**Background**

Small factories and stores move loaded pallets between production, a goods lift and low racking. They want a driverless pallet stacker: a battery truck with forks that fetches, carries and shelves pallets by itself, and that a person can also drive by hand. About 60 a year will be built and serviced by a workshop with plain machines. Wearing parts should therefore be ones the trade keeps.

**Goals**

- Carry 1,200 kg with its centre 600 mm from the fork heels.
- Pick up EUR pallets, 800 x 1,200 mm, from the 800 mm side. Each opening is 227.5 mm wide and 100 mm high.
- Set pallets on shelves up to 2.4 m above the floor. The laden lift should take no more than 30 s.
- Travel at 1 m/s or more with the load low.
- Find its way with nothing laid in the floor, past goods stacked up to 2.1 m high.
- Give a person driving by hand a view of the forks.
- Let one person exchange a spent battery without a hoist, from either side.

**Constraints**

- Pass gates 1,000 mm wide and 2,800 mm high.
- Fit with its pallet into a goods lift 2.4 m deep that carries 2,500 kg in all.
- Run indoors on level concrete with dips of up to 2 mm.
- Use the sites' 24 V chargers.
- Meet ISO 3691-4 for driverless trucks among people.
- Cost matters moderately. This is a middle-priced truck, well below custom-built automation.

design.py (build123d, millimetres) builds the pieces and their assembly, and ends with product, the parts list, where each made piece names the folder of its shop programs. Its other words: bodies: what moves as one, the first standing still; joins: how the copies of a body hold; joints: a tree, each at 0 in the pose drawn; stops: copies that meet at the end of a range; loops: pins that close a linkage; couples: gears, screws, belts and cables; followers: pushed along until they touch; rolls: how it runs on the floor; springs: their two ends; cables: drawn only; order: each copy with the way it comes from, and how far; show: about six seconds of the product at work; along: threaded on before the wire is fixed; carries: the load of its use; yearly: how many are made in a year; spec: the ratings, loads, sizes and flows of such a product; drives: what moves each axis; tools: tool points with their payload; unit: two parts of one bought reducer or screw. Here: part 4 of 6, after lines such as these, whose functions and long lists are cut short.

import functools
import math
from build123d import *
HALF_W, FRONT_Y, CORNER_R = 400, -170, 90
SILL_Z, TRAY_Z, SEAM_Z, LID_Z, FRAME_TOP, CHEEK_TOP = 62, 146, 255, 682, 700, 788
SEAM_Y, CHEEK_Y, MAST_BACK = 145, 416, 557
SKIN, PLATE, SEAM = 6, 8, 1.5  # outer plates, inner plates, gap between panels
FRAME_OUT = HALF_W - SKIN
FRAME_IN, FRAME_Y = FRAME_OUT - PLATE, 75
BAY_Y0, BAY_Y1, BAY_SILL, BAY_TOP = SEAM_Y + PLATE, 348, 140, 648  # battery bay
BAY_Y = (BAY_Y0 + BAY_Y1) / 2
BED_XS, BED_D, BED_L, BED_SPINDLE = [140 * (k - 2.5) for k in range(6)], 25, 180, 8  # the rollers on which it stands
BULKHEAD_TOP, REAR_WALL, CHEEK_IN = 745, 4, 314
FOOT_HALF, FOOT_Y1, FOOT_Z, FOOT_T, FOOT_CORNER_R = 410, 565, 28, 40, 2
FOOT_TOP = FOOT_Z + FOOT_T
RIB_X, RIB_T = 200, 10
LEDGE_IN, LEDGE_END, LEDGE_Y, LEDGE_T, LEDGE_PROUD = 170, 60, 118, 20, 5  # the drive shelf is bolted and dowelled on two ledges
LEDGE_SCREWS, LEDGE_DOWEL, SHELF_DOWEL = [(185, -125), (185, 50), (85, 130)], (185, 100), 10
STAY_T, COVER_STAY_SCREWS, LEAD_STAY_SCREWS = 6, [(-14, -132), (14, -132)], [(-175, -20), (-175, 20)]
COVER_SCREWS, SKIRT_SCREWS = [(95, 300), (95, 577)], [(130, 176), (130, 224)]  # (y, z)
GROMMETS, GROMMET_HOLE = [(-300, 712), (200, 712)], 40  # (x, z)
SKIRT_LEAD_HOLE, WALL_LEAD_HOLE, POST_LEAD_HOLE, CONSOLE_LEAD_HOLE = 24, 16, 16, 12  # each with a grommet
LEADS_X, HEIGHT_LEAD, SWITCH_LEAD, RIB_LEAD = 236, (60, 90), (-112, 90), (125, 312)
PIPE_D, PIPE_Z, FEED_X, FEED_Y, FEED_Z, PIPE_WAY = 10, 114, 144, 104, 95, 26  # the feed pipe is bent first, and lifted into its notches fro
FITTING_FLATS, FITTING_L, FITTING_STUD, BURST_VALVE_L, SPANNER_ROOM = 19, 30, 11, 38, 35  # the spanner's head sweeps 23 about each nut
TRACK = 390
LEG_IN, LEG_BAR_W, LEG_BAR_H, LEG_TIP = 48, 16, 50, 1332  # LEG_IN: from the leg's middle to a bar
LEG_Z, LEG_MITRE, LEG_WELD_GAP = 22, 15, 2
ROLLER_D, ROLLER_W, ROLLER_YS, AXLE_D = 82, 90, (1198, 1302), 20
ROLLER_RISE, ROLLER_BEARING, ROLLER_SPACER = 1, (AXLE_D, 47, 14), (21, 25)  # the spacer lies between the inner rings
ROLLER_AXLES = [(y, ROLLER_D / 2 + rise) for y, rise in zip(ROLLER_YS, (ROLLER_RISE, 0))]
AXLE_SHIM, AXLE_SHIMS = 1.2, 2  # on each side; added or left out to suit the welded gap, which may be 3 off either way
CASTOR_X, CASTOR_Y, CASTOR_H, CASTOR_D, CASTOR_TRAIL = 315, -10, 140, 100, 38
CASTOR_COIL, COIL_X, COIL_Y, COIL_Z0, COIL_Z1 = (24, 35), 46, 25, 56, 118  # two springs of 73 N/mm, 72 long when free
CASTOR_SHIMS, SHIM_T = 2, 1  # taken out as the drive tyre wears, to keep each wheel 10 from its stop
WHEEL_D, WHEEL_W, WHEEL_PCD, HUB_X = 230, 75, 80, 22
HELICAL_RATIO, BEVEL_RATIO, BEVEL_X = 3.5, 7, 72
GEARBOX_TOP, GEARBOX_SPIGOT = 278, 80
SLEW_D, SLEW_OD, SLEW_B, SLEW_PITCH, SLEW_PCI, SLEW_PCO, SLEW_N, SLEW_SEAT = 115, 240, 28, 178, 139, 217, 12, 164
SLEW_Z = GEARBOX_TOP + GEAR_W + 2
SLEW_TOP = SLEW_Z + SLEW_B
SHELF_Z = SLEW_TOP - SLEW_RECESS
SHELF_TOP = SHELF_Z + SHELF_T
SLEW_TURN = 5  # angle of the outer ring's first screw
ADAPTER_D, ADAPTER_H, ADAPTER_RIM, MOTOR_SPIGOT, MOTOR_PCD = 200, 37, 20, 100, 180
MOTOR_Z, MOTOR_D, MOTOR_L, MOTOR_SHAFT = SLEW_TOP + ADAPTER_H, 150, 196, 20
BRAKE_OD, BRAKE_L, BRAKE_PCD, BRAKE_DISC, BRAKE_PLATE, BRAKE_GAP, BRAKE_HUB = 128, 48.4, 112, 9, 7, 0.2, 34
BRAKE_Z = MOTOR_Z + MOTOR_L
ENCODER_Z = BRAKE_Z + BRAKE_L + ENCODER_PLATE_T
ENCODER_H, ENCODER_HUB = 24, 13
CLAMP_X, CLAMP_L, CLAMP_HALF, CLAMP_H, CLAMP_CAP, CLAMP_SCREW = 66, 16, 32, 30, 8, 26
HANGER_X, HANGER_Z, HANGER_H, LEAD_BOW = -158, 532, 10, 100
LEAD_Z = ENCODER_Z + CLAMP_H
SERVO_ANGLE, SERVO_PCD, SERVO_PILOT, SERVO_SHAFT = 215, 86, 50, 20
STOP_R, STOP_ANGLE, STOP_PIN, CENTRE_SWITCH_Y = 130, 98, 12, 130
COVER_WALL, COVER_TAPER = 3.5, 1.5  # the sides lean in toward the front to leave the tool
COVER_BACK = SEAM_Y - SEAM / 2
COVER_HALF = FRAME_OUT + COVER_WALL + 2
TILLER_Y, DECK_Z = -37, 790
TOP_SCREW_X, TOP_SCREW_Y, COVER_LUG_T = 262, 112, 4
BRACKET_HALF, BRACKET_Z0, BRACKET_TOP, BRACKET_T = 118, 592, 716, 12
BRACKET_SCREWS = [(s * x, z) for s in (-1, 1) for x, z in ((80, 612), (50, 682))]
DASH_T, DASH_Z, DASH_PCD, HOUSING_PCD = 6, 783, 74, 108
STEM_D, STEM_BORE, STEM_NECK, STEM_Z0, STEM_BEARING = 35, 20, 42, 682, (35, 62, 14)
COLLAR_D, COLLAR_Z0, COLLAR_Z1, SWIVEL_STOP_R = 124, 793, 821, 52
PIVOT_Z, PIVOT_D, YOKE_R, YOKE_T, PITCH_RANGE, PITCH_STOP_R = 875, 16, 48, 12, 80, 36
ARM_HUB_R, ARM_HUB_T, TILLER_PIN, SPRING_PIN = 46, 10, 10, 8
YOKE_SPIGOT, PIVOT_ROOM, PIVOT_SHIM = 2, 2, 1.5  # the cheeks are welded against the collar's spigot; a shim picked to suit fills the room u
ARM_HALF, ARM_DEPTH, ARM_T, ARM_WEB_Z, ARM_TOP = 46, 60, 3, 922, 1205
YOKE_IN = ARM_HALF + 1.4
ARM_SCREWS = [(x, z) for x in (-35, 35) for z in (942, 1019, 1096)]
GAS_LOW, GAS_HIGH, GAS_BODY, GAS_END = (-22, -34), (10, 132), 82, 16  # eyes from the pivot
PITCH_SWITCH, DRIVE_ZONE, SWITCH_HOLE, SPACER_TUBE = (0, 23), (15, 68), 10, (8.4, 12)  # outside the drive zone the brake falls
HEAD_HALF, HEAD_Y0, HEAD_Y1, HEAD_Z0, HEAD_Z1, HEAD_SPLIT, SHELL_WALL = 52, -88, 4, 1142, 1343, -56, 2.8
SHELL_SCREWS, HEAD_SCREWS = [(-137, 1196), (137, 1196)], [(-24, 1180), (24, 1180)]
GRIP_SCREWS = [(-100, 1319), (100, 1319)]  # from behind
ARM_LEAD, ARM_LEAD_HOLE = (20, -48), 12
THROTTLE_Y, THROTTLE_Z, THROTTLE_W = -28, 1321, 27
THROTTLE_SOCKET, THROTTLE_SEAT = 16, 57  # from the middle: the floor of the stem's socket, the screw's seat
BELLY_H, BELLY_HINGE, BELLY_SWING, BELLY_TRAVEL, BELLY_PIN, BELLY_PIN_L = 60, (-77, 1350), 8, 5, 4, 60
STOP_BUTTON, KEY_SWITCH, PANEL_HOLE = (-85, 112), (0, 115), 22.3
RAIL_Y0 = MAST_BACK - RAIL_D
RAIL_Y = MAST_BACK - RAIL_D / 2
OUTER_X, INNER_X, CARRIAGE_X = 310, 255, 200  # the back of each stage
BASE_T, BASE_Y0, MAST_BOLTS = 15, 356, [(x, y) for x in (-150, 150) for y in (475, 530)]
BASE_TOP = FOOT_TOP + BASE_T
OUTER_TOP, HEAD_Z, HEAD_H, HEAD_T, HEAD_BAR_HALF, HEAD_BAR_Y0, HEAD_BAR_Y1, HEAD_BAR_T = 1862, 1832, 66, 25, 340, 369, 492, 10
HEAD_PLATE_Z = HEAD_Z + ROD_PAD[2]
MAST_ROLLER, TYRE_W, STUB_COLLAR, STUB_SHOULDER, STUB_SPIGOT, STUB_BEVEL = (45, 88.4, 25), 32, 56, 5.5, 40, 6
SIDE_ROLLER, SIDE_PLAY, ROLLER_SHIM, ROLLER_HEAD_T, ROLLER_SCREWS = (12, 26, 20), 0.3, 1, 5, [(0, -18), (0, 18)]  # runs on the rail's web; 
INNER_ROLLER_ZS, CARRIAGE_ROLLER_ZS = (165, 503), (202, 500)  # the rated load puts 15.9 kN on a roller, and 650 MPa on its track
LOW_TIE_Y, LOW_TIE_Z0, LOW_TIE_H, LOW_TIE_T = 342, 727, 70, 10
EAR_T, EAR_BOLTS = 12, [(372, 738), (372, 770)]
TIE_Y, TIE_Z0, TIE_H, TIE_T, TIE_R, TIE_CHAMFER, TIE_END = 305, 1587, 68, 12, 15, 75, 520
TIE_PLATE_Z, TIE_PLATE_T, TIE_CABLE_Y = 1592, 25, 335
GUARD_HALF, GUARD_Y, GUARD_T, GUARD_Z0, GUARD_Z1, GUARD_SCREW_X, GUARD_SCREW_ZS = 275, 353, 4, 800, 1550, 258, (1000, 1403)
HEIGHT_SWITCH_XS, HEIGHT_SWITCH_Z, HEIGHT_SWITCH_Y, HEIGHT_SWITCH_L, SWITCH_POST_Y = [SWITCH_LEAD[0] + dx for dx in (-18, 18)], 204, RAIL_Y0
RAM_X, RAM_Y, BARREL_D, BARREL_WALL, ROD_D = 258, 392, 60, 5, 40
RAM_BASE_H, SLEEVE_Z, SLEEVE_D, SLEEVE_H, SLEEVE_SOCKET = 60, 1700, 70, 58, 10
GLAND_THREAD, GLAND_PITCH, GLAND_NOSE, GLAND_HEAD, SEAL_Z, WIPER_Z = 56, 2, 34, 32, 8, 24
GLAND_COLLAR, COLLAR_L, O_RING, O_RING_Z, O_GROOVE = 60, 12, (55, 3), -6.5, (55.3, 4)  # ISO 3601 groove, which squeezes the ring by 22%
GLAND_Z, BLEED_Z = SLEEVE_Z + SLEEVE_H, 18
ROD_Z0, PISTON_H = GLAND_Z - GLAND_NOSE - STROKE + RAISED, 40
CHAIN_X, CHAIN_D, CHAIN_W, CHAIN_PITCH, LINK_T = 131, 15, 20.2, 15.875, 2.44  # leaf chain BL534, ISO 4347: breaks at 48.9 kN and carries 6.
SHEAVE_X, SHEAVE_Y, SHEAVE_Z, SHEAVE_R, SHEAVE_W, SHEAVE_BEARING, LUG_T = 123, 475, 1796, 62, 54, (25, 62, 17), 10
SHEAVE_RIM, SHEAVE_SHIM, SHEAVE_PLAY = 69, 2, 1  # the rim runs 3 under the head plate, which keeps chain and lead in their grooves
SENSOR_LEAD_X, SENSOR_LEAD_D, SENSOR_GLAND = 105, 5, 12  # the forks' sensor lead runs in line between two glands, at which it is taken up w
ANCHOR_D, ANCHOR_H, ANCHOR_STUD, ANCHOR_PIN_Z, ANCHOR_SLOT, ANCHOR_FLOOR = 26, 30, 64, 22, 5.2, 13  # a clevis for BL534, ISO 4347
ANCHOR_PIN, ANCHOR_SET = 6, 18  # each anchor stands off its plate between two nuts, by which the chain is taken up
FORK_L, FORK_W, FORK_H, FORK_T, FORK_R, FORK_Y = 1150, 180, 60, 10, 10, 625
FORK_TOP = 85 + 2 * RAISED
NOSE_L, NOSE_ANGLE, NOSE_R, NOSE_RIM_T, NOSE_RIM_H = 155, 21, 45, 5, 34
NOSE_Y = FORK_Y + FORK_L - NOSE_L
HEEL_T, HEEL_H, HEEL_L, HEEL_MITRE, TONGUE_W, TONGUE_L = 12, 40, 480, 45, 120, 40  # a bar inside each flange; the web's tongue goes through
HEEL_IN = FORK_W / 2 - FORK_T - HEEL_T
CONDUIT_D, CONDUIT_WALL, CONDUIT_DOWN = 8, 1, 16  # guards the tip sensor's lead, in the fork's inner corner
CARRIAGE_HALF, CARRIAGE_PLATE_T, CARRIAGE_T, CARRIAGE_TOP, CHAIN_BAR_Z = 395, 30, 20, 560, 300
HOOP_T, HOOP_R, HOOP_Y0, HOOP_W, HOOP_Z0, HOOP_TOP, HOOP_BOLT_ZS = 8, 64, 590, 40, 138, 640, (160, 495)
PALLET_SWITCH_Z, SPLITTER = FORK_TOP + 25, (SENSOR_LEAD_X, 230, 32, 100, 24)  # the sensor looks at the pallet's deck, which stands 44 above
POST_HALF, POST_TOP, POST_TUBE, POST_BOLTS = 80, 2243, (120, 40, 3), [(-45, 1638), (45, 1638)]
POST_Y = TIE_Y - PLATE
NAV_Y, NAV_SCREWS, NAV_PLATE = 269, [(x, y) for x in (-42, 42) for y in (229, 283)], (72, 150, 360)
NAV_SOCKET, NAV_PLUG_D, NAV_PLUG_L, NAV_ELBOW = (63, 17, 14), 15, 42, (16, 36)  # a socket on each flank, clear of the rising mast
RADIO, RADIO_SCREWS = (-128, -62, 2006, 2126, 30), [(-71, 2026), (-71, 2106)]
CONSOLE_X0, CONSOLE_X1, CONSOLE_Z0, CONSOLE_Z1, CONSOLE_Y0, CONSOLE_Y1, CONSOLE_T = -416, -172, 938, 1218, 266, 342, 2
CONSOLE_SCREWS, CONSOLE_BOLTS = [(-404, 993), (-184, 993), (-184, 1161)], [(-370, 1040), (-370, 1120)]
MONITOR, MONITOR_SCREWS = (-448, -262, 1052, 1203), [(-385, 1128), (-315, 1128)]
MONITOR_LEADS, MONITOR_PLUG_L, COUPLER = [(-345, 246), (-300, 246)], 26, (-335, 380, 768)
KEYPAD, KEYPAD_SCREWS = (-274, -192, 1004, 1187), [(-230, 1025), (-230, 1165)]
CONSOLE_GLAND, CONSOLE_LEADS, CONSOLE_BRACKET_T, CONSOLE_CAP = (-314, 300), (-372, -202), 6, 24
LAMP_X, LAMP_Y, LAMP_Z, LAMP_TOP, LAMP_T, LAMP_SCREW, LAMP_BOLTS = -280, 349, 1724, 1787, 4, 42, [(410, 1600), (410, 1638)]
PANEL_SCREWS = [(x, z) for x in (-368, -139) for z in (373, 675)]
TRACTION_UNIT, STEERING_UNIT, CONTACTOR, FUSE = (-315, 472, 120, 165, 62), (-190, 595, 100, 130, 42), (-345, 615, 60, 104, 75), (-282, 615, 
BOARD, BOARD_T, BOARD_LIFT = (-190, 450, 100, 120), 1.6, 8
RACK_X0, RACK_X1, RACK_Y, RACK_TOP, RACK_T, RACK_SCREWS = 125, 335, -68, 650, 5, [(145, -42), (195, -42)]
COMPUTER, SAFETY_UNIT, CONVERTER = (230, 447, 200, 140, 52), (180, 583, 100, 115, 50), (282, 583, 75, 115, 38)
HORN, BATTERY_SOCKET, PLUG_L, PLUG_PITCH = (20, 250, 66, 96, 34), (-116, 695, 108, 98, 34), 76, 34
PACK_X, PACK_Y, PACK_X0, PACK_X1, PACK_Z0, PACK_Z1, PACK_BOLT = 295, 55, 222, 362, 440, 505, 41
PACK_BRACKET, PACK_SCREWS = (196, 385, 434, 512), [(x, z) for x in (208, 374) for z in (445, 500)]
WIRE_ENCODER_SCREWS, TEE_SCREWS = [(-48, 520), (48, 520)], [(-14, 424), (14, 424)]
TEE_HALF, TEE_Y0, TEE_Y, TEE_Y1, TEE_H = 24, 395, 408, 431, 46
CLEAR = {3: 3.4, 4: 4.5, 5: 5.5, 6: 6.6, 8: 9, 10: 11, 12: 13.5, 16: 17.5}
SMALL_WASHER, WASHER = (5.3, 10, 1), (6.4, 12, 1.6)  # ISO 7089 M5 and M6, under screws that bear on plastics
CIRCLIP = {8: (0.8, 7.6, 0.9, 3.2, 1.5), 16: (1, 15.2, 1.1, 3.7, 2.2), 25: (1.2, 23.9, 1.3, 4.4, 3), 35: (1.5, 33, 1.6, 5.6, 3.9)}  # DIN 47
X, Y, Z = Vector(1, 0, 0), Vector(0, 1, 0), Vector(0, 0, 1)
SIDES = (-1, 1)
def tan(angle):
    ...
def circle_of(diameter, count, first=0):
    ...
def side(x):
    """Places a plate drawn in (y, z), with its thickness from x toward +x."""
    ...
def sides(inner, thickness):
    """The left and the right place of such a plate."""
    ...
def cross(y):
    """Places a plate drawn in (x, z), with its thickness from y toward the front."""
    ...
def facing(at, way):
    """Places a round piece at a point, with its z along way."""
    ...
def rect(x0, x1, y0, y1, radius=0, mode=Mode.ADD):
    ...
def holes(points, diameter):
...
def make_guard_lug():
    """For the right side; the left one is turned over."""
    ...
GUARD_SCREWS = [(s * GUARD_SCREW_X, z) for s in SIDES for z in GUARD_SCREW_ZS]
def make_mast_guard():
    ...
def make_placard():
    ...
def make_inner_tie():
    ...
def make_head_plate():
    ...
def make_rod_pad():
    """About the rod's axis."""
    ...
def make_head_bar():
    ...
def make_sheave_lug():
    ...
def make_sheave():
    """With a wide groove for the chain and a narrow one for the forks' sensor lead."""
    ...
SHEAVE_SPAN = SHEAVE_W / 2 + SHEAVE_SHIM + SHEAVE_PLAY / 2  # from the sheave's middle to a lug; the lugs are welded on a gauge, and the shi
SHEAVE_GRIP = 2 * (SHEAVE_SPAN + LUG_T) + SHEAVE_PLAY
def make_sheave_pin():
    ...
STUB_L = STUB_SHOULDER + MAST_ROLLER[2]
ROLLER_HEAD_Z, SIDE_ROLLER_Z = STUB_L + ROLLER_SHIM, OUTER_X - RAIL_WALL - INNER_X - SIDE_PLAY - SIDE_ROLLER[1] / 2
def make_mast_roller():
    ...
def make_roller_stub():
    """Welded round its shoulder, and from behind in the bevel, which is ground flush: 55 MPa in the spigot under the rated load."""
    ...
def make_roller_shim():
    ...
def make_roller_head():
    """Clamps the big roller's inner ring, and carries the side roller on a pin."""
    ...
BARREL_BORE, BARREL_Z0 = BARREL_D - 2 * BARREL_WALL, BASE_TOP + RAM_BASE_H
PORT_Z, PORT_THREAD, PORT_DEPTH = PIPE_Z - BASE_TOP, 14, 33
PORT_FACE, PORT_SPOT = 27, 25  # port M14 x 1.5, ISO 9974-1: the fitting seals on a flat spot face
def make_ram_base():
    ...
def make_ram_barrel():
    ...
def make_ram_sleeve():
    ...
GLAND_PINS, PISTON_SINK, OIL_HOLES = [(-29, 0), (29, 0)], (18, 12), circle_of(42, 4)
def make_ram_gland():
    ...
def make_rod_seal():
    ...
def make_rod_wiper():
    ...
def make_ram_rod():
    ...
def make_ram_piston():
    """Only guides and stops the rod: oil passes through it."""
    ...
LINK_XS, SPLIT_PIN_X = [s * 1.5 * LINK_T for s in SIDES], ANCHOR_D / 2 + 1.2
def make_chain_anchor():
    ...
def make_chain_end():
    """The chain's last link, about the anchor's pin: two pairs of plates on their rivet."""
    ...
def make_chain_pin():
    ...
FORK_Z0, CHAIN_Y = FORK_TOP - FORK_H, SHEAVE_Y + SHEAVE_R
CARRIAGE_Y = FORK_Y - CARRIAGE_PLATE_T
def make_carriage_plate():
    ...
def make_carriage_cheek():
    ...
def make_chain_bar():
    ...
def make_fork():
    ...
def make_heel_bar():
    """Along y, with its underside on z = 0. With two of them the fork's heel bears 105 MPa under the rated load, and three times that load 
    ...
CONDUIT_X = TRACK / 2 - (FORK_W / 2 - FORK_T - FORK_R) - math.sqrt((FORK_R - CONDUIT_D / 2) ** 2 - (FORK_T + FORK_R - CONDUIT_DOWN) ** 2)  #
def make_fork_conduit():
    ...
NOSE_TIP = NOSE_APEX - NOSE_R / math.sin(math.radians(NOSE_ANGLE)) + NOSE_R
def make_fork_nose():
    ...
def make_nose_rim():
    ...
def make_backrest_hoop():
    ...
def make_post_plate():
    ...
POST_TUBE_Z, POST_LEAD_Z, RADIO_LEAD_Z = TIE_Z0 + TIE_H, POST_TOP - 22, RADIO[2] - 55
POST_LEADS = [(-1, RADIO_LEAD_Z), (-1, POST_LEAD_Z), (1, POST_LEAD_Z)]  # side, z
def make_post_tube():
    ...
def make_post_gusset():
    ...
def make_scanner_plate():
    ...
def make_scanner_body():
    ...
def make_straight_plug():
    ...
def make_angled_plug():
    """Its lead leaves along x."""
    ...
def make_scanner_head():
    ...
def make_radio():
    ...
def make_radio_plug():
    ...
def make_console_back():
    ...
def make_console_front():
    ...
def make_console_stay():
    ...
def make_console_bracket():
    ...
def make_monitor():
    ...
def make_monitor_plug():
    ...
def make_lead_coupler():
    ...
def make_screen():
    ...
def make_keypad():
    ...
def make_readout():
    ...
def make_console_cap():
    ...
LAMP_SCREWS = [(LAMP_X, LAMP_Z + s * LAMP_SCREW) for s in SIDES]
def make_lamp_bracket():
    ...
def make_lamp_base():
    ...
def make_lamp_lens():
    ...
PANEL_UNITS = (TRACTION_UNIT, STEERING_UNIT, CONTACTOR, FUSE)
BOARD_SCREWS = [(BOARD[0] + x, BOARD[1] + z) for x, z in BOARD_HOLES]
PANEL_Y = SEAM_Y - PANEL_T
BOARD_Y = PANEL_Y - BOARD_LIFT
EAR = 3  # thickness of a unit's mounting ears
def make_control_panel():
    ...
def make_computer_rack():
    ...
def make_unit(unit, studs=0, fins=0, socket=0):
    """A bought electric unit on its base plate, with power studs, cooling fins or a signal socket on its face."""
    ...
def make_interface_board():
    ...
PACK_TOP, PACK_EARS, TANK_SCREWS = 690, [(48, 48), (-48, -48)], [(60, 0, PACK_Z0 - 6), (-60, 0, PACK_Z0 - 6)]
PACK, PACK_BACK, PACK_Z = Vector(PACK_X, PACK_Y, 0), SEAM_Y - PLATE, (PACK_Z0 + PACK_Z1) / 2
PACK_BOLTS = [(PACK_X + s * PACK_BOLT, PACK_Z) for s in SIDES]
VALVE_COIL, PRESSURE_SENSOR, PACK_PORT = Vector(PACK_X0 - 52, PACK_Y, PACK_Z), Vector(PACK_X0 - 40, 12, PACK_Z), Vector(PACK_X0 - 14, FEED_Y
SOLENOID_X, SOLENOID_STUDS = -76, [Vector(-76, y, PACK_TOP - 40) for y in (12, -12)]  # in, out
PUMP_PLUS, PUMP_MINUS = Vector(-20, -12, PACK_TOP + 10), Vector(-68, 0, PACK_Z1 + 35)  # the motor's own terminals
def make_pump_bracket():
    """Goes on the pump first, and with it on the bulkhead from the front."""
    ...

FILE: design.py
def make_pack_block():
    """Gear pump, filter, pressure sensor, and check, relief and lowering valves."""
    with BuildPart() as manifold:
        block(PACK_X0, PACK_X1, PACK_Y - 62, PACK_BACK, PACK_Z0, PACK_Z1)
        boss([VALVE_COIL], X, 36, 52)  # the lowering valve's coil
        boss([PRESSURE_SENSOR], X, 20, 40)
        boss([PACK_PORT], X, 28, PACK_X0 - PACK_PORT.X)
        boss([(PACK_X1, 20, PACK_Z)], X, 22, 20)  # relief valve
        drill([(x, PACK_BACK, z) for x, z in PACK_BOLTS], -Y, 10, 20)
        drill([PACK_PORT], X, PORT_THREAD, 14)
        drill([(PACK_X, PACK_Y, PACK_Z1)], -Z, 80, 6)  # the motor's spigot
        boss([(PACK_X, PACK_Y, PACK_Z0)], -Z, 114, 12)  # the tank's neck
        boss([(PACK_X, PACK_Y, PACK_Z0)], -Z, 70, 75)  # gear pump
        boss([(PACK_X + 15, PACK_Y, PACK_Z0)], -Z, 16, 255)  # suction pipe
        drill([PACK + p for p in level(PACK_EARS, PACK_Z1)], -Z, 6, 14)
        drill([PACK + TANK_SCREWS[0]], -X, 5, 120)
    return manifold.part


def make_pack_motor():
    with BuildPart() as motor:
        spin([(0, PACK_Z1), (60, PACK_Z1), (60, PACK_Z1 + 14), (57, PACK_Z1 + 14), (57, PACK_TOP - 30), (60, PACK_TOP - 30), (60, PACK_TOP), (0, PACK_TOP)], {6: 10})
        boss([(0, 0, PACK_Z1)], -Z, 80, 6)
        with BuildSketch(Plane.XY.offset(PACK_Z1)):
            SlotCenterPoint((0, 0), PACK_EARS[0], 20)
            holes(PACK_EARS, CLEAR[6])
        extrude(amount=6)
        boss([(SOLENOID_X, 0, PACK_TOP - 110)], Z, 44, 60)  # starter solenoid
        boss([*SOLENOID_STUDS, PUMP_PLUS], -Z, 10, 10)
        boss([PUMP_MINUS], X, 10, 12)
    return motor.part


def make_pack_tank():
    low = PACK_Z0 - 280
    with BuildPart() as tank:
        spin([(0, low), (80, low), (80, PACK_Z0 - 12), (60, PACK_Z0 - 12), (60, PACK_Z0), (57, PACK_Z0), (57, PACK_Z0 - 15), (77, PACK_Z0 - 15), (77, low + 3), (0, low + 3)], {1: 14, 8: 11})
        boss([(0, -71.5, PACK_Z0 - 12)], Z, 16, 20)  # filler and breather
        drill(TANK_SCREWS[:1], -X, CLEAR[5], 120)
    return tank.part


def make_pipe_tee():
    with BuildPart() as tee:
        block(-TEE_HALF, TEE_HALF, TEE_Y0, TEE_Y1, BASE_TOP, BASE_TOP + TEE_H)
        for s in SIDES:
            drill([(s * TEE_HALF, TEE_Y, PIPE_Z)], -s * X, PORT_THREAD, 13)
        drill([(0, TEE_Y0, FEED_Z)], Y, PORT_THREAD, 12)
        drill([(-TEE_HALF, TEE_Y, PIPE_Z)], X, 7, 2 * TEE_HALF)
        drill([(0, TEE_Y0, FEED_Z)], Y, 7, TEE_Y - TEE_Y0 + 4)
        drill([(0, TEE_Y, FEED_Z)], Z, 6.5, PIPE_Z - FEED_Z)
        drill(level(TEE_SCREWS, BASE_TOP), Z, CLEAR[6], TEE_H)
    return tee.part


WIRE_OUT_Z = BASE_TOP + 76


def make_wire_encoder():
    with BuildPart() as encoder:
        with BuildSketch(Plane.XY.offset(BASE_TOP)):
            rect(-56, 56, 505, 535, 5)
            holes(WIRE_ENCODER_SCREWS, CLEAR[5])
        extrude(amount=EAR)
        block(-36, 36, 478, MAST_BACK - 3, BASE_TOP, WIRE_OUT_Z - 10, 4)
        boss([(0, CHAIN_Y, WIRE_OUT_Z - 11)], Z, 14, 11)
    return encoder.part


# ---------------------------------------------------------------- Assembly

def stood(piece, points, way):
    """Copies at points, each with its z (a screw's head) along way."""
    return [facing(p, way) * piece for p in points]


def each(places, piece):
    return [place * piece for place in places]


def pair(x, y, z=0):
    """Left and right place of a piece that is drawn for the right side and turned round for the left."""
    return [Pos(-x, y, z) * Rot(0, 0, 180), Pos(x, y, z)]


def inward(x, y, z=0):
    return [Pos(-x, y, z), Pos(x, y, z) * Rot(0, 0, 180)]


def outward(piece, x, points):
    """Copies on the left and then on the right flank, at (y, z) points, heads outward."""
    return [facing((s * x, y, z), s * X) * piece for s in SIDES for y, z in points]


def fronted(piece, y, points, way=-Y):
    return stood(piece, [(x, y, z) for x, z in points], way)


def lifted(places, *heights):
    return [place * Pos(0, 0, h) for place in places for h in heights]


LEG_XS = [s * TRACK / 2 for s in SIDES]
LOAD_AXLES = [(x, y, z) for x in LEG_XS for y, z in ROLLER_AXLES]
MAST_STUBS = [(s * INNER_X, RAIL_Y, z) for s in SIDES for z in INNER_ROLLER_ZS]
CARRIAGE_STUBS = [(s * CARRIAGE_X, RAIL_Y, z) for s in SIDES for z in CARRIAGE_ROLLER_ZS]
PIVOT = Vector(0, TILLER_Y, PIVOT_Z)
GAS_A, GAS_B = PIVOT + Vector(0, *GAS_LOW), PIVOT + Vector(0, *GAS_HIGH)
FIXED_ANCHOR_Z, MOVING_ANCHOR_Z, NAV_Z = TIE_PLATE_Z + TIE_PLATE_T + ANCHOR_SET, CHAIN_BAR_Z + CARRIAGE_T + ANCHOR_SET, POST_TOP + PLATE
NOSE_RIM_Z = FORK_TOP - FORK_T - NOSE_RIM_H
RAM_FITTING_X = RAM_X - PORT_FACE - BURST_VALVE_L - FITTING_L
BED_AXLES = [(x, BAY_Y, BED_Z) for x in BED_XS]
GLAND_SEATS = [(SENSOR_LEAD_X, SHEAVE_Y - SHEAVE_R, TIE_PLATE_Z + TIE_PLATE_T), (SENSOR_LEAD_X, CHAIN_Y, CHAIN_BAR_Z + CARRIAGE_T)]
NAV_SOCKETS = [Vector(s * NAV_SOCKET[0], NAV_Y + NAV_SOCKET[1], NAV_Z + NAV_SOCKET[2]) for s in SIDES]
TIP_NUT_Y = NOSE_Y + NOSE_TIP - NOSE_R + math.sqrt((NOSE_R - NOSE_RIM_T) ** 2 - 17**2 / 3)  # its corners bear on the rim

if __name__ == "__main__":
    axles = [facing(p, X) for p in LOAD_AXLES]
    castors = [Pos(s * CASTOR_X, CASTOR_Y, 0) for s in SIDES]
    servo = Pos(*SERVO_AT, SHELF_TOP) * Rot(0, 0, SERVO_ANGLE)
    tiller, pivot, swivel_sensor = Pos(0, TILLER_Y, 0), Pos(PIVOT), facing((0, TILLER_Y, BRACKET_TOP - BRACKET_T), -Z)
    stubs = [facing(p, X if p[0] > 0 else -X) for p in MAST_STUBS + CARRIAGE_STUBS]
    sheaves = [facing((s * SHEAVE_X, SHEAVE_Y, SHEAVE_Z), s * X) for s in SIDES]
    rams = inward(RAM_X, RAM_Y)
    anchors = [Pos(s * CHAIN_X, y, z) for y, z in ((SHEAVE_Y - SHEAVE_R, FIXED_ANCHOR_Z), (CHAIN_Y, MOVING_ANCHOR_Z)) for s in SIDES]
    cheek_x, cover_x = (CHEEK_IN + FRAME_OUT) / 2, COVER_HALF - (COVER_BACK - COVER_SCREWS[0][0] - 5.25) * tan(COVER_TAPER)
    left_face = lambda x, y=0: Plane((x, y, 0), -Y, -X).location
    console, lamp, plug = cross(CONSOLE_Y0), facing((LAMP_X, LAMP_Y, LAMP_Z), -Y), Plane((2 * BATTERY_SOCKET[0], BAY_Y0, 0), -X, Y).location
    bed, gates = [facing(p, Y) for p in BED_AXLES], [Pos(0, BAY_Y, 0) * Rot(0, 0, turn) * side(GATE_X) for turn in (180, 0)]
    chain_ends = lifted(anchors, ANCHOR_PIN_Z)
    post, hanger, over = Pos(CLAMP_X, 0, LEAD_Z), Plane((HANGER_X, 0, HANGER_Z), Z, -X).location, Rot(180, 0, 0)
    roller_seats, height_switches = lifted(axles, -ROLLER_W / 2, ROLLER_W / 2 - ROLLER_BEARING[2]), [(x, HEIGHT_SWITCH_Z) for x in HEIGHT_SWITCH_XS]
    assembly = Compound(children=[
        Pos(0, 0, FOOT_Z) * make_foot_bar(),  # Foot bar-1
        *each([Pos(x + s * (LEG_IN + LEG_BAR_W / 2), 0, LEG_Z) for x in LEG_XS for s in SIDES], make_leg_bar()),  # Leg bar
        *each(sides(FRAME_OUT, SKIN), make_side_plate()),  # Side plate
        *each(sides(FRAME_IN, PLATE), make_side_frame()),  # Side frame
        *each([p * cross(0) for p in pair(cheek_x, CHEEK_Y + PLATE / 2)], make_cheek_front()),  # Cheek front
        *each([p * cross(0) for p in pair(cheek_x, MAST_BACK - PLATE / 2)], make_cheek_back()),  # Cheek back
        *each(pair(cheek_x, (CHEEK_Y + MAST_BACK) / 2, CHEEK_TOP - SKIN), make_cheek_cap()),  # Cheek cap
        cross(BAY_Y0) * make_bulkhead(),  # Bulkhead-1
        cross(BAY_Y1 + REAR_WALL) * make_rear_wall(),  # Rear wall-1
        make_battery_floor(),  # Battery floor-1
        *each(bed, make_bed_spindle()),  # Bed spindle
        *each(bed, make_bed_roller()),  # Bed roller
        *each(sides(RIB_X, RIB_T), make_drive_rib()),  # Drive rib
        *each([Pos(0, 0, SHELF_Z - LEDGE_T / 2) * Rot(0, turn, 0) for turn in (180, 0)], make_shelf_ledge()),  # Shelf ledge
        *stood(make_dowel(SHELF_DOWEL, 32), level(SHELF_DOWELS, SHELF_Z - LEDGE_T + 1), Z),  # Shelf dowel
        Pos(0, 0, SHELF_Z) * make_drive_shelf(),  # Drive shelf-1
        *stood(make_cap_screw(10, 35), level(SHELF_SCREWS, SHELF_TOP), Z),  # Shelf screw
        *each([Pos(0, 0, CASTOR_H + CASTOR_SHIMS * SHIM_T + BRACKET_T / 2) * Rot(0, turn, 0) for turn in (180, 0)], make_castor_plate()),  # Castor plate
        cross(FRONT_Y + SKIN + PLATE) * make_skirt_bar(),  # Skirt bar-1
        make_cover_stay(),  # Cover stay-1
        make_lead_stay(),  # Lead stay-1
        *stood(make_cap_screw(6, 16), level(COVER_STAY_SCREWS + LEAD_STAY_SCREWS, SHELF_TOP + STAY_T), Z),  # Stay screw
        *each([Pos(s * TOP_SCREW_X, 0, 0) for s in SIDES], make_cover_lug()),  # Cover lug
        *fronted(make_grommet(32, GROMMET_HOLE, PLATE), BAY_Y0, GROMMETS),  # Grommet
        *fronted(make_grommet(8, WALL_LEAD_HOLE, REAR_WALL), BAY_Y1 + REAR_WALL, [HEIGHT_LEAD, SWITCH_LEAD]),  # Wall grommet
        *each(lifted(axles, -ROLLER_W / 2), make_load_roller()),  # Load roller
        *each(roller_seats, make_outer_ring(*ROLLER_BEARING)),  # Roller bearing outer
        *each(roller_seats, make_inner_ring(*ROLLER_BEARING)),  # Roller bearing inner
        *each(lifted(axles, ROLLER_BEARING[2] - ROLLER_W / 2), make_roller_spacer()),  # Roller spacer
        *each(lifted([facing(p, s * X) for p in LOAD_AXLES for s in SIDES], *[ROLLER_W / 2 + k * AXLE_SHIM for k in range(AXLE_SHIMS)]), make_ring(AXLE_D + 0.1, 28, AXLE_SHIM)),  # Axle shim
        *each(axles, make_load_axle()),  # Load axle
        *stood(make_set_screw(8, 20), [(x + s * (LEG_IN + LEG_BAR_W / 2), y, z + AXLE_D / 2 + 18.99) for x, y, z in LOAD_AXLES for s in SIDES], Z),  # Axle screw
        *each(castors, make_castor_top()),  # Castor top
        *each(lifted(castors, *[CASTOR_H + k * SHIM_T for k in range(CASTOR_SHIMS)]), make_castor_shim()),  # Castor shim
        *each(castors, make_castor_fork()),  # Castor fork
        *each(castors, make_castor_rocker()),  # Castor rocker
        *each([c * Pos(x, y, COIL_Z0) for c in castors for x, y in COILS], make_ring(*CASTOR_COIL, COIL_Z1 - COIL_Z0)),  # Castor spring
        *each([c * facing((0, CASTOR_TRAIL, CASTOR_D / 2), X) for c in castors], make_castor_wheel()),  # Castor wheel
        *each([c * facing((x, y, CASTOR_H - 6), -Z) for c in castors for x, y in CASTOR_BOLTS], make_cap_screw(10, 20)),  # Castor screw

        make_gearbox_housing(),  # Gearbox housing-1
        make_gearbox_input(),  # Gearbox input-1
        Pos(BEVEL_X, 0, 0) * make_bevel_shaft(),  # Bevel shaft-1
        ON_AXLE * make_wheel_shaft(),  # Wheel shaft-1
        ON_AXLE * Pos(0, 0, WHEEL_BEARINGS[0][2]) * make_taper_bearing(*WHEEL_BEARINGS[0]),  # Hub bearing-1
        ON_AXLE * Pos(0, 0, WHEEL_BEARINGS[1][2]) * make_taper_bearing(*WHEEL_BEARINGS[1]),  # Tail bearing-1
        ON_AXLE * make_drive_wheel(),  # Drive wheel-1
        ON_AXLE * make_drive_tyre(),  # Drive tyre-1
        *each([ON_AXLE * facing((x, y, HUB_X - 12), -Z) for x, y in circle_of(WHEEL_PCD, 5)], make_hex_bolt(10, 25)),  # Wheel bolt
        Pos(0, 0, GEARBOX_TOP) * make_ring_gear(),  # Ring gear-1
        Pos(0, 0, SLEW_Z) * make_slew_outer_ring(),  # Slewing outer ring-1
        Pos(0, 0, SLEW_Z) * make_slew_inner_ring(),  # Slewing inner ring-1
        *stood(make_cap_screw(8, 30), level(circle_of(SLEW_PCO, SLEW_N, SLEW_TURN), SLEW_Z + 8.6), -Z),  # Slewing screw
        Pos(0, 0, SLEW_TOP) * make_motor_adapter(),  # Motor adapter-1
        *stood(make_cap_screw(8, 100), level(circle_of(SLEW_PCI, SLEW_N), MOTOR_Z - ADAPTER_SINK), Z),  # Turntable screw
        facing((0, ADAPTER_D / 2 - STOP_LUG_IN, SLEW_TOP + STOP_LUG_Z), Y) * make_dowel(STOP_PIN, 55),  # Steering lug-1
        *stood(make_dowel(STOP_PIN, 32), level(STOP_PINS, SHELF_Z + 2), Z),  # Steering stop
        Pos(0, CENTRE_SWITCH_Y, CENTRE_SWITCH_Z) * make_proximity_switch(8, 30),  # Centre switch-1
        Pos(0, CENTRE_SWITCH_Y, SHELF_Z - 4) * make_nut(8, 13, 4),  # Switch nut-1
        Pos(0, 0, MOTOR_Z) * make_motor_stator(),  # Traction stator-1
        Pos(0, 0, MOTOR_Z) * make_motor_rotor(),  # Traction rotor-1
        *stood(make_cap_screw(8, 30), level(MOTOR_SCREWS, MOTOR_Z + 12), Z),  # Motor screw
        Pos(0, 0, BRAKE_Z) * make_brake_body(),  # Brake body-1
        Pos(0, 0, BRAKE_Z) * make_brake_plate(),  # Brake plate-1
        Pos(0, 0, BRAKE_Z) * make_brake_disc(),  # Brake disc-1
        Pos(0, 0, BRAKE_Z + BRAKE_L) * make_encoder_plate(),  # Encoder plate-1
        *stood(make_cap_screw(6, 60), level(BRAKE_SCREWS, ENCODER_Z), Z),  # Brake screw
        Pos(0, 0, ENCODER_Z) * make_encoder_case(),  # Motor encoder case-1
        Pos(0, 0, ENCODER_Z) * make_sensor_hub(10, 16, ENCODER_HUB),  # Motor encoder hub-1
        facing((0, 9, ENCODER_Z + ENCODER_HUB + HUB_NECK / 2), Y) * make_set_screw(3, 4),  # Hub screw-1
        *stood(make_cap_screw(4, 8), level(ENCODER_SCREWS, ENCODER_Z + EAR), Z),  # Encoder screw
        post * make_lead_post(),  # Lead post-1
        hanger * make_lead_hanger(),  # Lead hanger-1
        *each([post * over, hanger * over], make_lead_cap()),  # Lead cap
        *stood(make_cap_screw(5, 45), level(clamp_screws(CLAMP_X), LEAD_Z + CLAMP_CAP), Z),  # Lead post screw
        *each([hanger * Pos(x, y, CLAMP_CAP) for x, y in clamp_screws(0)], make_cap_screw(5, 25)),  # Lead hanger screw

        servo * make_servo_case(),  # Steering servo-1
        servo * make_servo_rotor(),  # Servo rotor-1
        servo * make_servo_shaft(),  # Servo shaft-1
        *stood(make_cap_screw(6, 20), level(SERVO_SCREWS, SHELF_TOP + 10), Z),  # Servo screw
        servo * Pos(0, 0, PINION_Z) * make_steering_pinion(),  # Steering pinion-1
        Pos(*SERVO_AT, GEARBOX_TOP - 2) * make_ring(6.4, 24, 2),  # Pinion washer-1
        facing((*SERVO_AT, GEARBOX_TOP - 2), -Z) * make_cap_screw(6, 16),  # Pinion screw-1

        tiller * Pos(0, 0, BRACKET_TOP - BRACKET_T) * make_tiller_shelf(),  # Tiller shelf-1
        cross(SEAM_Y) * make_bracket_back(),  # Bracket back-1
        *each(sides(BRACKET_HALF - 2 * PLATE, PLATE), make_bracket_web()),  # Bracket web
        *fronted(make_cap_screw(8, 16), SEAM_Y - PLATE, BRACKET_SCREWS),  # Bracket screw
        tiller * Pos(0, 0, BRACKET_TOP) * make_tiller_housing(),  # Tiller housing-1
        *each([tiller * Pos(x, y, BRACKET_TOP + 12) for x, y in HOUSING_SCREWS], make_cap_screw(8, 20)),  # Housing screw
        *each(lifted([tiller], LOW_BEARING_Z, HIGH_BEARING_Z), make_outer_ring(*STEM_BEARING)),  # Stem bearing outer
        *each(lifted([tiller], LOW_BEARING_Z, HIGH_BEARING_Z), make_inner_ring(*STEM_BEARING)),  # Stem bearing inner
        tiller * Pos(0, 0, DASH_Z) * make_dash_plate(),  # Dash plate-1
        *each([tiller * Pos(x, y, DASH_Z + DASH_T) for x, y in DASH_SCREWS], make_button_screw(5, 16)),  # Dash screw
        Pos(*STOP_BUTTON, DASH_Z + DASH_T) * make_stop_button(),  # Stop button-1
        Pos(*KEY_SWITCH, DASH_Z + DASH_T) * make_key_switch(),  # Key switch-1
        *stood(make_contact_block(), level([STOP_BUTTON, KEY_SWITCH], DASH_Z), Z),  # Contact block
        tiller * make_tiller_stem(),  # Tiller stem-1
        tiller * Pos(0, 0, COLLAR_Z0) * make_tiller_collar(),  # Tiller collar-1
        tiller * Pos(0, SWIVEL_STOP_R, DASH_Z + 0.5) * make_dowel(TILLER_PIN, 24),  # Swivel stop-1
        tiller * Pos(0, 0, LOW_BEARING_Z - CIRCLIP[STEM_D][0]) * make_circlip(STEM_D),  # Stem circlip-1
        swivel_sensor * make_sensor_case(70, 14, 44, SWIVEL_SENSOR_EARS),  # Swivel sensor case-1
        swivel_sensor * make_sensor_hub(STEM_D, 44, 14),  # Swivel sensor hub-1
        swivel_sensor * facing((0, STEM_D / 2 + 4, 14 + HUB_NECK / 2), Y) * make_set_screw(3, 4),  # Hub screw-2
        *each([swivel_sensor * Pos(s * SWIVEL_SENSOR_EARS, 0, EAR) for s in SIDES], make_cap_screw(4, 10)),  # Sensor screw
        *each([pivot * p for p in sides(YOKE_IN, YOKE_T)], make_yoke_cheek()),  # Yoke cheek
        *[pivot * facing((s * (YOKE_IN + YOKE_T), PITCH_STOP_R, 0), -s * X) * make_dowel(TILLER_PIN, 22) for s in SIDES],  # Pitch stop
        *[pivot * facing((s * YOKE_IN, *PITCH_SWITCH), -s * X) * make_proximity_switch(8, 18) for s in SIDES],  # Pitch switch
        pivot * facing((-YOKE_IN - YOKE_T, *PITCH_SWITCH), -X) * make_nut(8, 13, 4),  # Switch nut-2
        pivot * facing((YOKE_IN + YOKE_T, *PITCH_SWITCH), X) * make_nut(8, 13, 4),  # Switch nut-3
        pivot * make_tiller_arm(),  # Tiller arm-1
        *each([pivot * p for p in sides(ARM_HALF - ARM_HUB_T, ARM_HUB_T)], make_arm_hub()),  # Arm hub
        *outward(make_pivot_bush(), ARM_HALF, [(TILLER_Y, PIVOT_Z)]),  # Pivot bush
        pivot * facing((-YOKE_IN - YOKE_T, 0, 0), X) * make_pivot_pin(),  # Pivot pin-1
        pivot * facing((YOKE_IN + YOKE_T, 0, 0), X) * make_ring(PIVOT_D + 0.1, 22, PIVOT_SHIM),  # Pivot shim-1
        pivot * facing((YOKE_IN + YOKE_T + PIVOT_ROOM, 0, 0), X) * make_circlip(PIVOT_D),  # Pivot circlip-1
        facing(GAS_B, GAS_A - GAS_B) * make_gas_tube(),  # Gas spring tube-1
        facing(GAS_A, GAS_B - GAS_A) * make_gas_rod(),  # Gas spring rod-1
        facing(GAS_A, X) * make_lower_spring_pin(),  # Lower spring pin-1
        facing(GAS_B, X) * make_upper_spring_pin(),  # Upper spring pin-1
        *[facing((s * seat, p.Y, p.Z), s * X) * make_circlip(SPRING_PIN) for p, seat in ((GAS_A, LOWER_PIN_SEAT), (GAS_B, UPPER_PIN_SEAT)) for s in SIDES],  # Spring pin circlip
        *outward(make_long_spacer(), 3.2, [(GAS_A.Y, GAS_A.Z)]),  # Long spacer
        *outward(make_short_spacer(), 3.2, [(GAS_B.Y, GAS_B.Z)]),  # Short spacer
        pivot * make_arm_cover(),  # Arm cover-1
        Pos(*ARM_LEAD, ARM_COVER_Z) * make_grommet(4.6, ARM_LEAD_HOLE, 3),  # Arm grommet-1
        *fronted(make_tapping_screw(16), TILLER_Y - ARM_DEPTH / 2, ARM_SCREWS),  # Arm screw
        make_front_shell(),  # Front shell-1
        make_back_shell(),  # Back shell-1
        *fronted(make_tapping_screw(22), HEAD_SPLIT - 8, SHELL_SCREWS),  # Shell screw
        *fronted(make_tapping_screw(16), HEAD_SPLIT + 4, GRIP_SCREWS, Y),  # Grip screw
        *fronted(make_cap_screw(5, 20), TILLER_Y - ARM_DEPTH / 2 - 9, HEAD_SCREWS),  # Head screw
        *fronted(make_nut(5, 8, 4.7), TILLER_Y - ARM_DEPTH / 2 + ARM_T, HEAD_SCREWS, Y),  # Head nut
        make_tiller_module(),  # Tiller module-1
        facing((0, THROTTLE_Y, THROTTLE_Z), X) * make_throttle_rotor(),  # Throttle rotor-1
        *outward(make_throttle(), 0, [(THROTTLE_Y, THROTTLE_Z)]),  # Throttle
        *outward(make_cap_screw(5, 50), THROTTLE_SEAT, [(THROTTLE_Y, THROTTLE_Z)]),  # Throttle screw
        Pos(0, HEAD_SPLIT, 0) * make_belly_plunger(),  # Belly plunger-1
        Pos(0, HEAD_SPLIT, HEAD_Z1) * make_belly_spring(),  # Belly spring-1
        make_belly_button(),  # Belly button-1
        facing((-BELLY_PIN_L / 2, *BELLY_HINGE), X) * make_spring_pin(BELLY_PIN, BELLY_PIN_L),  # Belly pin-1

        Pos(0, 0, FOOT_TOP) * make_mast_base(),  # Mast base-1
        cross(SWITCH_POST_Y) * make_switch_post(),  # Switch post-1
        *fronted(make_proximity_switch(12, HEIGHT_SWITCH_L), HEIGHT_SWITCH_Y, height_switches, Y),  # Height switch
        *each(lifted([facing((x, SWITCH_POST_Y, z), Y) for x, z in height_switches], 0, -STAY_T - 4), make_nut(12, 17, 4)),  # Height switch nut
        *each(inward(OUTER_X, RAIL_Y), make_outer_rail()),  # Outer rail
        Pos(0, 0, LOW_TIE_Z0) * make_lower_tie(),  # Lower tie-1
        *each([p * cross(0) for p in pair(0, CHEEK_Y - EAR_T / 2)], make_mast_ear()),  # Mast ear
        Pos(0, 0, TIE_Z0) * make_upper_tie(),  # Upper tie-1
        Pos(0, 0, TIE_PLATE_Z) * make_tie_plate(),  # Tie plate-1
        *each([Pos(0, 0, z) * Rot(0, turn, 0) for turn in (180, 0) for z in GUARD_SCREW_ZS], make_guard_lug()),  # Guard lug
        make_console_bracket(),  # Console bracket-1
        *stood(make_hex_bolt(16, 50), level(MAST_BOLTS, BASE_TOP), Z),  # Mast bolt
        *fronted(make_hex_bolt(8, 20), CHEEK_Y - EAR_T, [(s * x, z) for s in SIDES for x, z in EAR_BOLTS]),  # Ear bolt
        *each(lifted(rams, BASE_TOP), make_ram_base()),  # Ram base
        *each(lifted(rams, BARREL_Z0), make_ram_barrel()),  # Ram barrel
        *each(lifted(rams, SLEEVE_Z), make_ram_sleeve()),  # Ram sleeve
        *each([r * facing((SLEEVE_D / 2 + 0.5, 0, SLEEVE_Z + BLEED_Z), X) for r in rams], make_set_screw(8, 8)),  # Bleed plug
        *each(lifted(rams, GLAND_Z + O_RING_Z), make_o_ring(*O_RING)),  # Gland seal
        *each(lifted(rams, GLAND_Z), make_ram_gland()),  # Ram gland
        *each(lifted(rams, GLAND_Z + SEAL_Z + 0.2), make_rod_seal()),  # Rod seal
        *each(lifted(rams, GLAND_Z + WIPER_Z), make_rod_wiper()),  # Rod wiper
        *each(lifted(rams, ROD_Z0), make_ram_rod()),  # Ram rod
        *each(lifted(rams, ROD_Z0 - PISTON_H), make_ram_piston()),  # Ram piston
        *each([r * facing((0, 0, ROD_Z0 - PISTON_H + PISTON_SINK[1]), -Z) for r in rams], make_cap_screw(10, 45)),  # Piston screw
        *each(lifted(rams, HEAD_PLATE_Z + HEAD_T), make_cap_screw(10, 80)),  # Rod screw
        *each([r * facing((0, 0, FOOT_TOP), -Z) for r in rams], make_hex_bolt(10, 25)),  # Ram bolt
        *each([r * facing((PORT_FACE, 0, PIPE_Z), X) for r in rams], make_burst_valve()),  # Burst valve
        *each([r * facing((PORT_FACE + BURST_VALVE_L, 0, PIPE_Z), X) for r in rams], make_pipe_fitting()),  # Ram fitting
        make_pipe_tee(),  # Pipe tee-1
        *stood(make_cap_screw(6, 60), level(TEE_SCREWS, BASE_TOP + TEE_H), Z),  # Tee screw
        *outward(make_pipe_fitting(), TEE_HALF, [(TEE_Y, PIPE_Z)]),  # Branch fitting
        facing((0, TEE_Y0, FEED_Z), -Y) * make_pipe_fitting(),  # Feed fitting-1
        make_wire_encoder(),  # Height encoder-1
        *stood(make_cap_screw(5, 12), level(WIRE_ENCODER_SCREWS, BASE_TOP + EAR), Z),  # Height encoder screw

        *each(inward(INNER_X, RAIL_Y), make_inner_rail()),  # Inner rail
        cross(RAIL_Y0 + 15) * make_inner_tie(),  # Inner tie-1
        Pos(0, 0, HEAD_PLATE_Z) * make_head_plate(),  # Head plate-1
        *each([Pos(s * RAM_X, RAM_Y, HEAD_Z) for s in SIDES], make_rod_pad()),  # Rod pad
        Pos(0, 0, HEAD_Z) * make_head_bar(),  # Head bar-1
        *each([Pos(s * SHEAVE_X, SHEAVE_Y, SHEAVE_Z) * p for s in SIDES for p in sides(SHEAVE_SPAN, LUG_T)], make_sheave_lug()),  # Sheave lug
        *each(stubs, make_roller_stub()),  # Roller stub
        *each(lifted(stubs, STUB_SHOULDER), make_inner_ring(*MAST_ROLLER)),  # Mast roller inner
        *each(lifted(stubs, STUB_SHOULDER), make_mast_roller()),  # Mast roller
        *each(lifted(stubs, STUB_L), make_roller_shim()),  # Roller shim
        *each(stubs, make_roller_head()),  # Roller head
        *each([stub * facing((-SIDE_ROLLER[2] / 2, 0, SIDE_ROLLER_Z), X) for stub in stubs], make_ring(*SIDE_ROLLER)),  # Side roller
        *each([stub * Pos(x, y, ROLLER_HEAD_Z + ROLLER_HEAD_T) for stub in stubs for x, y in ROLLER_SCREWS], make_countersunk_screw(5, 16)),  # Roller screw
        *each(sheaves, make_sheave()),  # Sheave
        *each(lifted(sheaves, -SHEAVE_W / 2, SHEAVE_W / 2 - SHEAVE_BEARING[2]), make_outer_ring(*SHEAVE_BEARING)),  # Sheave bearing outer
        *each(lifted(sheaves, -SHEAVE_W / 2, SHEAVE_W / 2 - SHEAVE_BEARING[2]), make_inner_ring(*SHEAVE_BEARING)),  # Sheave bearing inner
        *each(lifted(sheaves, -SHEAVE_W / 2 - SHEAVE_SHIM, SHEAVE_W / 2), make_ring(25.1, 35, SHEAVE_SHIM)),  # Sheave shim
        *each(lifted(sheaves, -SHEAVE_SPAN - LUG_T), make_sheave_pin()),  # Sheave pin
        *each(lifted(sheaves, SHEAVE_GRIP - SHEAVE_SPAN - LUG_T + 0.05), make_circlip(SHEAVE_BEARING[0])),  # Sheave circlip
        *each(anchors, make_chain_anchor()),  # Chain anchor
        *each(chain_ends, make_chain_end()),  # Chain end
        *each(chain_ends, make_chain_pin()),  # Chain pin
        *each([p * Pos(SPLIT_PIN_X, 0, 0) for p in chain_ends], make_split_pin()),  # Split pin
        *each(lifted(anchors[:2], -ANCHOR_SET - TIE_PLATE_T - 14.8) + lifted(anchors[2:], -ANCHOR_SET - CARRIAGE_T - 14.8), make_nut(16, 24, 14.8)),  # Anchor nut
        *each(lifted(anchors, -ANCHOR_SET), make_nut(16, 24, 8)),  # Anchor locknut
        *stood(make_cable_gland(SENSOR_GLAND, 15, SENSOR_LEAD_D), GLAND_SEATS, Z),  # Lead gland

        cross(FORK_Y) * make_carriage_plate(),  # Carriage plate-1
        *each(sides(CARRIAGE_X - CARRIAGE_T, CARRIAGE_T), make_carriage_cheek()),  # Carriage cheek
        Pos(0, 0, CHAIN_BAR_Z) * make_chain_bar(),  # Chain bar-1
        *each([Pos(x, FORK_Y, FORK_TOP) for x in LEG_XS], make_fork()),  # Fork
        *each([Pos(x + s * (HEEL_IN + HEEL_T / 2), FORK_Y, FORK_Z0) for x in LEG_XS for s in SIDES], make_heel_bar()),  # Heel bar
        *stood(make_fork_conduit(), [(s * CONDUIT_X, FORK_Y, FORK_TOP - CONDUIT_DOWN) for s in SIDES], Y),  # Fork conduit
        *each([Pos(x, NOSE_Y, FORK_TOP - FORK_T) for x in LEG_XS], make_fork_nose()),  # Fork nose
        *each([Pos(x, NOSE_Y, NOSE_RIM_Z) for x in LEG_XS], make_nose_rim()),  # Nose rim
        *stood(make_proximity_switch(12, 45), [(x, NOSE_Y + NOSE_TIP - 0.5, NOSE_RIM_Z + NOSE_RIM_H / 2) for x in LEG_XS], Y),  # Tip sensor
        *stood(make_nut(12, 17, 4), [(x, TIP_NUT_Y, NOSE_RIM_Z + NOSE_RIM_H / 2) for x in LEG_XS], -Y),  # Tip sensor nut
        facing((0, FORK_Y, PALLET_SWITCH_Z), Y) * make_proximity_switch(18, 50),  # Pallet sensor-1
        facing((0, CARRIAGE_Y, PALLET_SWITCH_Z), -Y) * make_nut(18, 24, 4),  # Pallet sensor nut-1
        cross(CARRIAGE_Y) * make_unit(SPLITTER, socket=24),  # Sensor splitter-1
        *fronted(make_cap_screw(5, 12), CARRIAGE_Y - EAR, unit_screws(SPLITTER)),  # Splitter screw
        facing((0, CHAIN_Y, CHAIN_BAR_Z), -Z) * make_cap_screw(6, 16),  # Wire screw-1
        Pos(0, HOOP_Y0, 0) * make_backrest_hoop(),  # Backrest hoop-1
        *outward(make_hex_bolt(8, 20), CARRIAGE_HALF + HOOP_T, [(FORK_Y - CARRIAGE_PLATE_T / 2, z) for z in HOOP_BOLT_ZS]),  # Hoop bolt

        cross(TIE_Y) * make_post_plate(),  # Post plate-1
        Pos(0, TIE_Y + POST_TUBE[1] / 2, POST_TUBE_Z) * make_post_tube(),  # Post tube-1
        *[facing((s * POST_TUBE[0] / 2, TIE_Y + POST_TUBE[1] / 2, z), -s * X) * make_grommet(10, POST_LEAD_HOLE, POST_TUBE[2]) for s, z in POST_LEADS],  # Post grommet
        side(-PLATE / 2) * make_post_gusset(),  # Post gusset-1
        Pos(0, 0, POST_TOP) * make_scanner_plate(),  # Scanner plate-1
        *fronted(make_hex_bolt(12, 20), POST_Y, POST_BOLTS),  # Post bolt
        Pos(0, NAV_Y, NAV_Z) * make_scanner_body(),  # Navigation scanner-1
        Pos(0, NAV_Y, NAV_Z) * make_scanner_head(),  # Scanner hood-1
        facing(NAV_SOCKETS[0], -X) * make_angled_plug(),  # Scanner data plug-1
        facing(NAV_SOCKETS[1], X) * make_straight_plug(),  # Scanner supply plug-1
        *stood(make_cap_screw(6, 16), level(NAV_SCREWS, POST_TOP), -Z),  # Scanner screw
        cross(POST_Y) * make_radio(),  # Radio-1
        cross(POST_Y) * make_radio_plug(),  # Radio plug-1
        *fronted(make_cap_screw(5, 16), TIE_Y, RADIO_SCREWS, Y),  # Radio screw
        make_lamp_bracket(),  # Lamp bracket-1
        *stood(make_button_screw(6, 12), [(-TIE_HALF - LAMP_T, y, z) for y, z in LAMP_BOLTS], -X),  # Lamp bracket screw
        lamp * make_lamp_base(),  # Lamp base-1
        lamp * make_lamp_lens(),  # Lamp lens-1
        *fronted(make_button_screw(4, 10), LAMP_Y - 5, LAMP_SCREWS),  # Lamp screw
        cross(GUARD_Y) * make_mast_guard(),  # Mast guard-1
        *fronted(make_ring(*SMALL_WASHER), GUARD_Y - GUARD_T, GUARD_SCREWS),  # Guard washer
        *fronted(make_button_screw(5, 10), GUARD_Y - GUARD_T - SMALL_WASHER[2], GUARD_SCREWS),  # Guard screw
        cross(GUARD_Y - GUARD_T) * make_placard(),  # Placard-1
        make_console_back(),  # Console back-1
        cross(CONSOLE_Y1 + CONSOLE_T) * make_console_stay(),  # Console stay-1
        *fronted(make_cap_screw(6, 8), CONSOLE_Y1 - CONSOLE_T, CONSOLE_BOLTS),  # Console bolt
        *fronted(make_standoff(4, 7, CONSOLE_Y1 - CONSOLE_Y0 - 2 * CONSOLE_T, 6), CONSOLE_Y1 - CONSOLE_T, CONSOLE_SCREWS),  # Console standoff
        *fronted(make_nut(4, 7, 3.2), CONSOLE_Y1, CONSOLE_SCREWS, Y),  # Console nut
        facing((*CONSOLE_GLAND, CONSOLE_Z0), -Z) * make_cable_gland(16, 19, 8),  # Console gland-1
        Pos(*CONSOLE_GLAND, CONSOLE_Z0 + CONSOLE_T) * make_nut(16, 22, 5),  # Gland nut-1
        *stood(make_grommet(6, CONSOLE_LEAD_HOLE, CONSOLE_T), [(x, CONSOLE_GLAND[1], CONSOLE_Z0) for x in CONSOLE_LEADS], Z),  # Console grommet
        Pos(*CONSOLE_GLAND, CONSOLE_Z1) * make_console_cap(),  # Console cap-1
        make_console_front(),  # Console front-1
        *fronted(make_button_screw(4, 10), CONSOLE_Y0, CONSOLE_SCREWS),  # Console screw
        console * make_monitor(),  # Monitor-1
        console * make_screen(),  # Screen-1
        facing((*MONITOR_LEADS[1], MONITOR[2]), -Z) * make_monitor_plug(),  # Monitor plug-1
        Pos(COUPLER) * make_lead_coupler(),  # Lead coupler-1
        console * make_keypad(),  # Keypad-1
        console * make_readout(),  # Readout-1
        *fronted(make_cap_screw(4, 8), CONSOLE_Y0 + CONSOLE_T, MONITOR_SCREWS + KEYPAD_SCREWS, Y),  # Display screw

        make_pack_block(),  # Pump block-1
        Pos(PACK) * make_pack_motor(),  # Pump motor-1
        Pos(PACK) * make_pack_tank(),  # Oil tank-1

        *stood(make_cap_screw(6, 16), [PACK + p for p in level(PACK_EARS, PACK_Z1 + 6)], Z),  # Pump motor screw
        *[facing(PACK + p, X * p[0]) * make_cap_screw(5, 12) for p in TANK_SCREWS],  # Tank screw
        facing(PACK_PORT, -X) * make_pipe_fitting(),  # Pump fitting-1
        cross(SEAM_Y) * make_pump_bracket(),  # Pump bracket-1
        *fronted(make_countersunk_screw(10, 25), SEAM_Y, PACK_BOLTS, Y),  # Pump bolt
        *fronted(make_cap_screw(8, 16), PACK_BACK, PACK_SCREWS),  # Pump bracket screw
        cross(SEAM_Y) * make_control_panel(),  # Control panel-1
        *fronted(make_cap_screw(6, 16), PANEL_Y, PANEL_SCREWS),  # Panel screw
        cross(PANEL_Y) * make_unit(TRACTION_UNIT, studs=5, socket=60),  # Traction controller-1
        cross(PANEL_Y) * make_unit(STEERING_UNIT, studs=2, socket=50),  # Steering controller-1
        cross(PANEL_Y) * make_unit(CONTACTOR, studs=2, socket=44),  # Contactor-1
        cross(PANEL_Y) * make_unit(FUSE, studs=2, socket=20),  # Main fuse-1
        *fronted(make_cap_screw(5, 12), PANEL_Y - EAR, [p for unit in PANEL_UNITS for p in unit_screws(unit)]),  # Controller screw
        *fronted(make_standoff(3, 5.5, BOARD_LIFT, 6), PANEL_Y, BOARD_SCREWS),  # Board standoff
        Pos(BOARD[0], 0, BOARD[1]) * cross(BOARD_Y) * make_interface_board(),  # Interface board-1
        *fronted(make_cap_screw(3, 6), BOARD_Y - BOARD_T, BOARD_SCREWS),  # Board screw
        make_computer_rack(),  # Computer rack-1
        *stood(make_cap_screw(6, 16), level(RACK_SCREWS, SHELF_TOP + RACK_T), Z),  # Rack screw
        cross(RACK_Y) * make_unit(COMPUTER, fins=7, socket=184),  # Vehicle computer-1
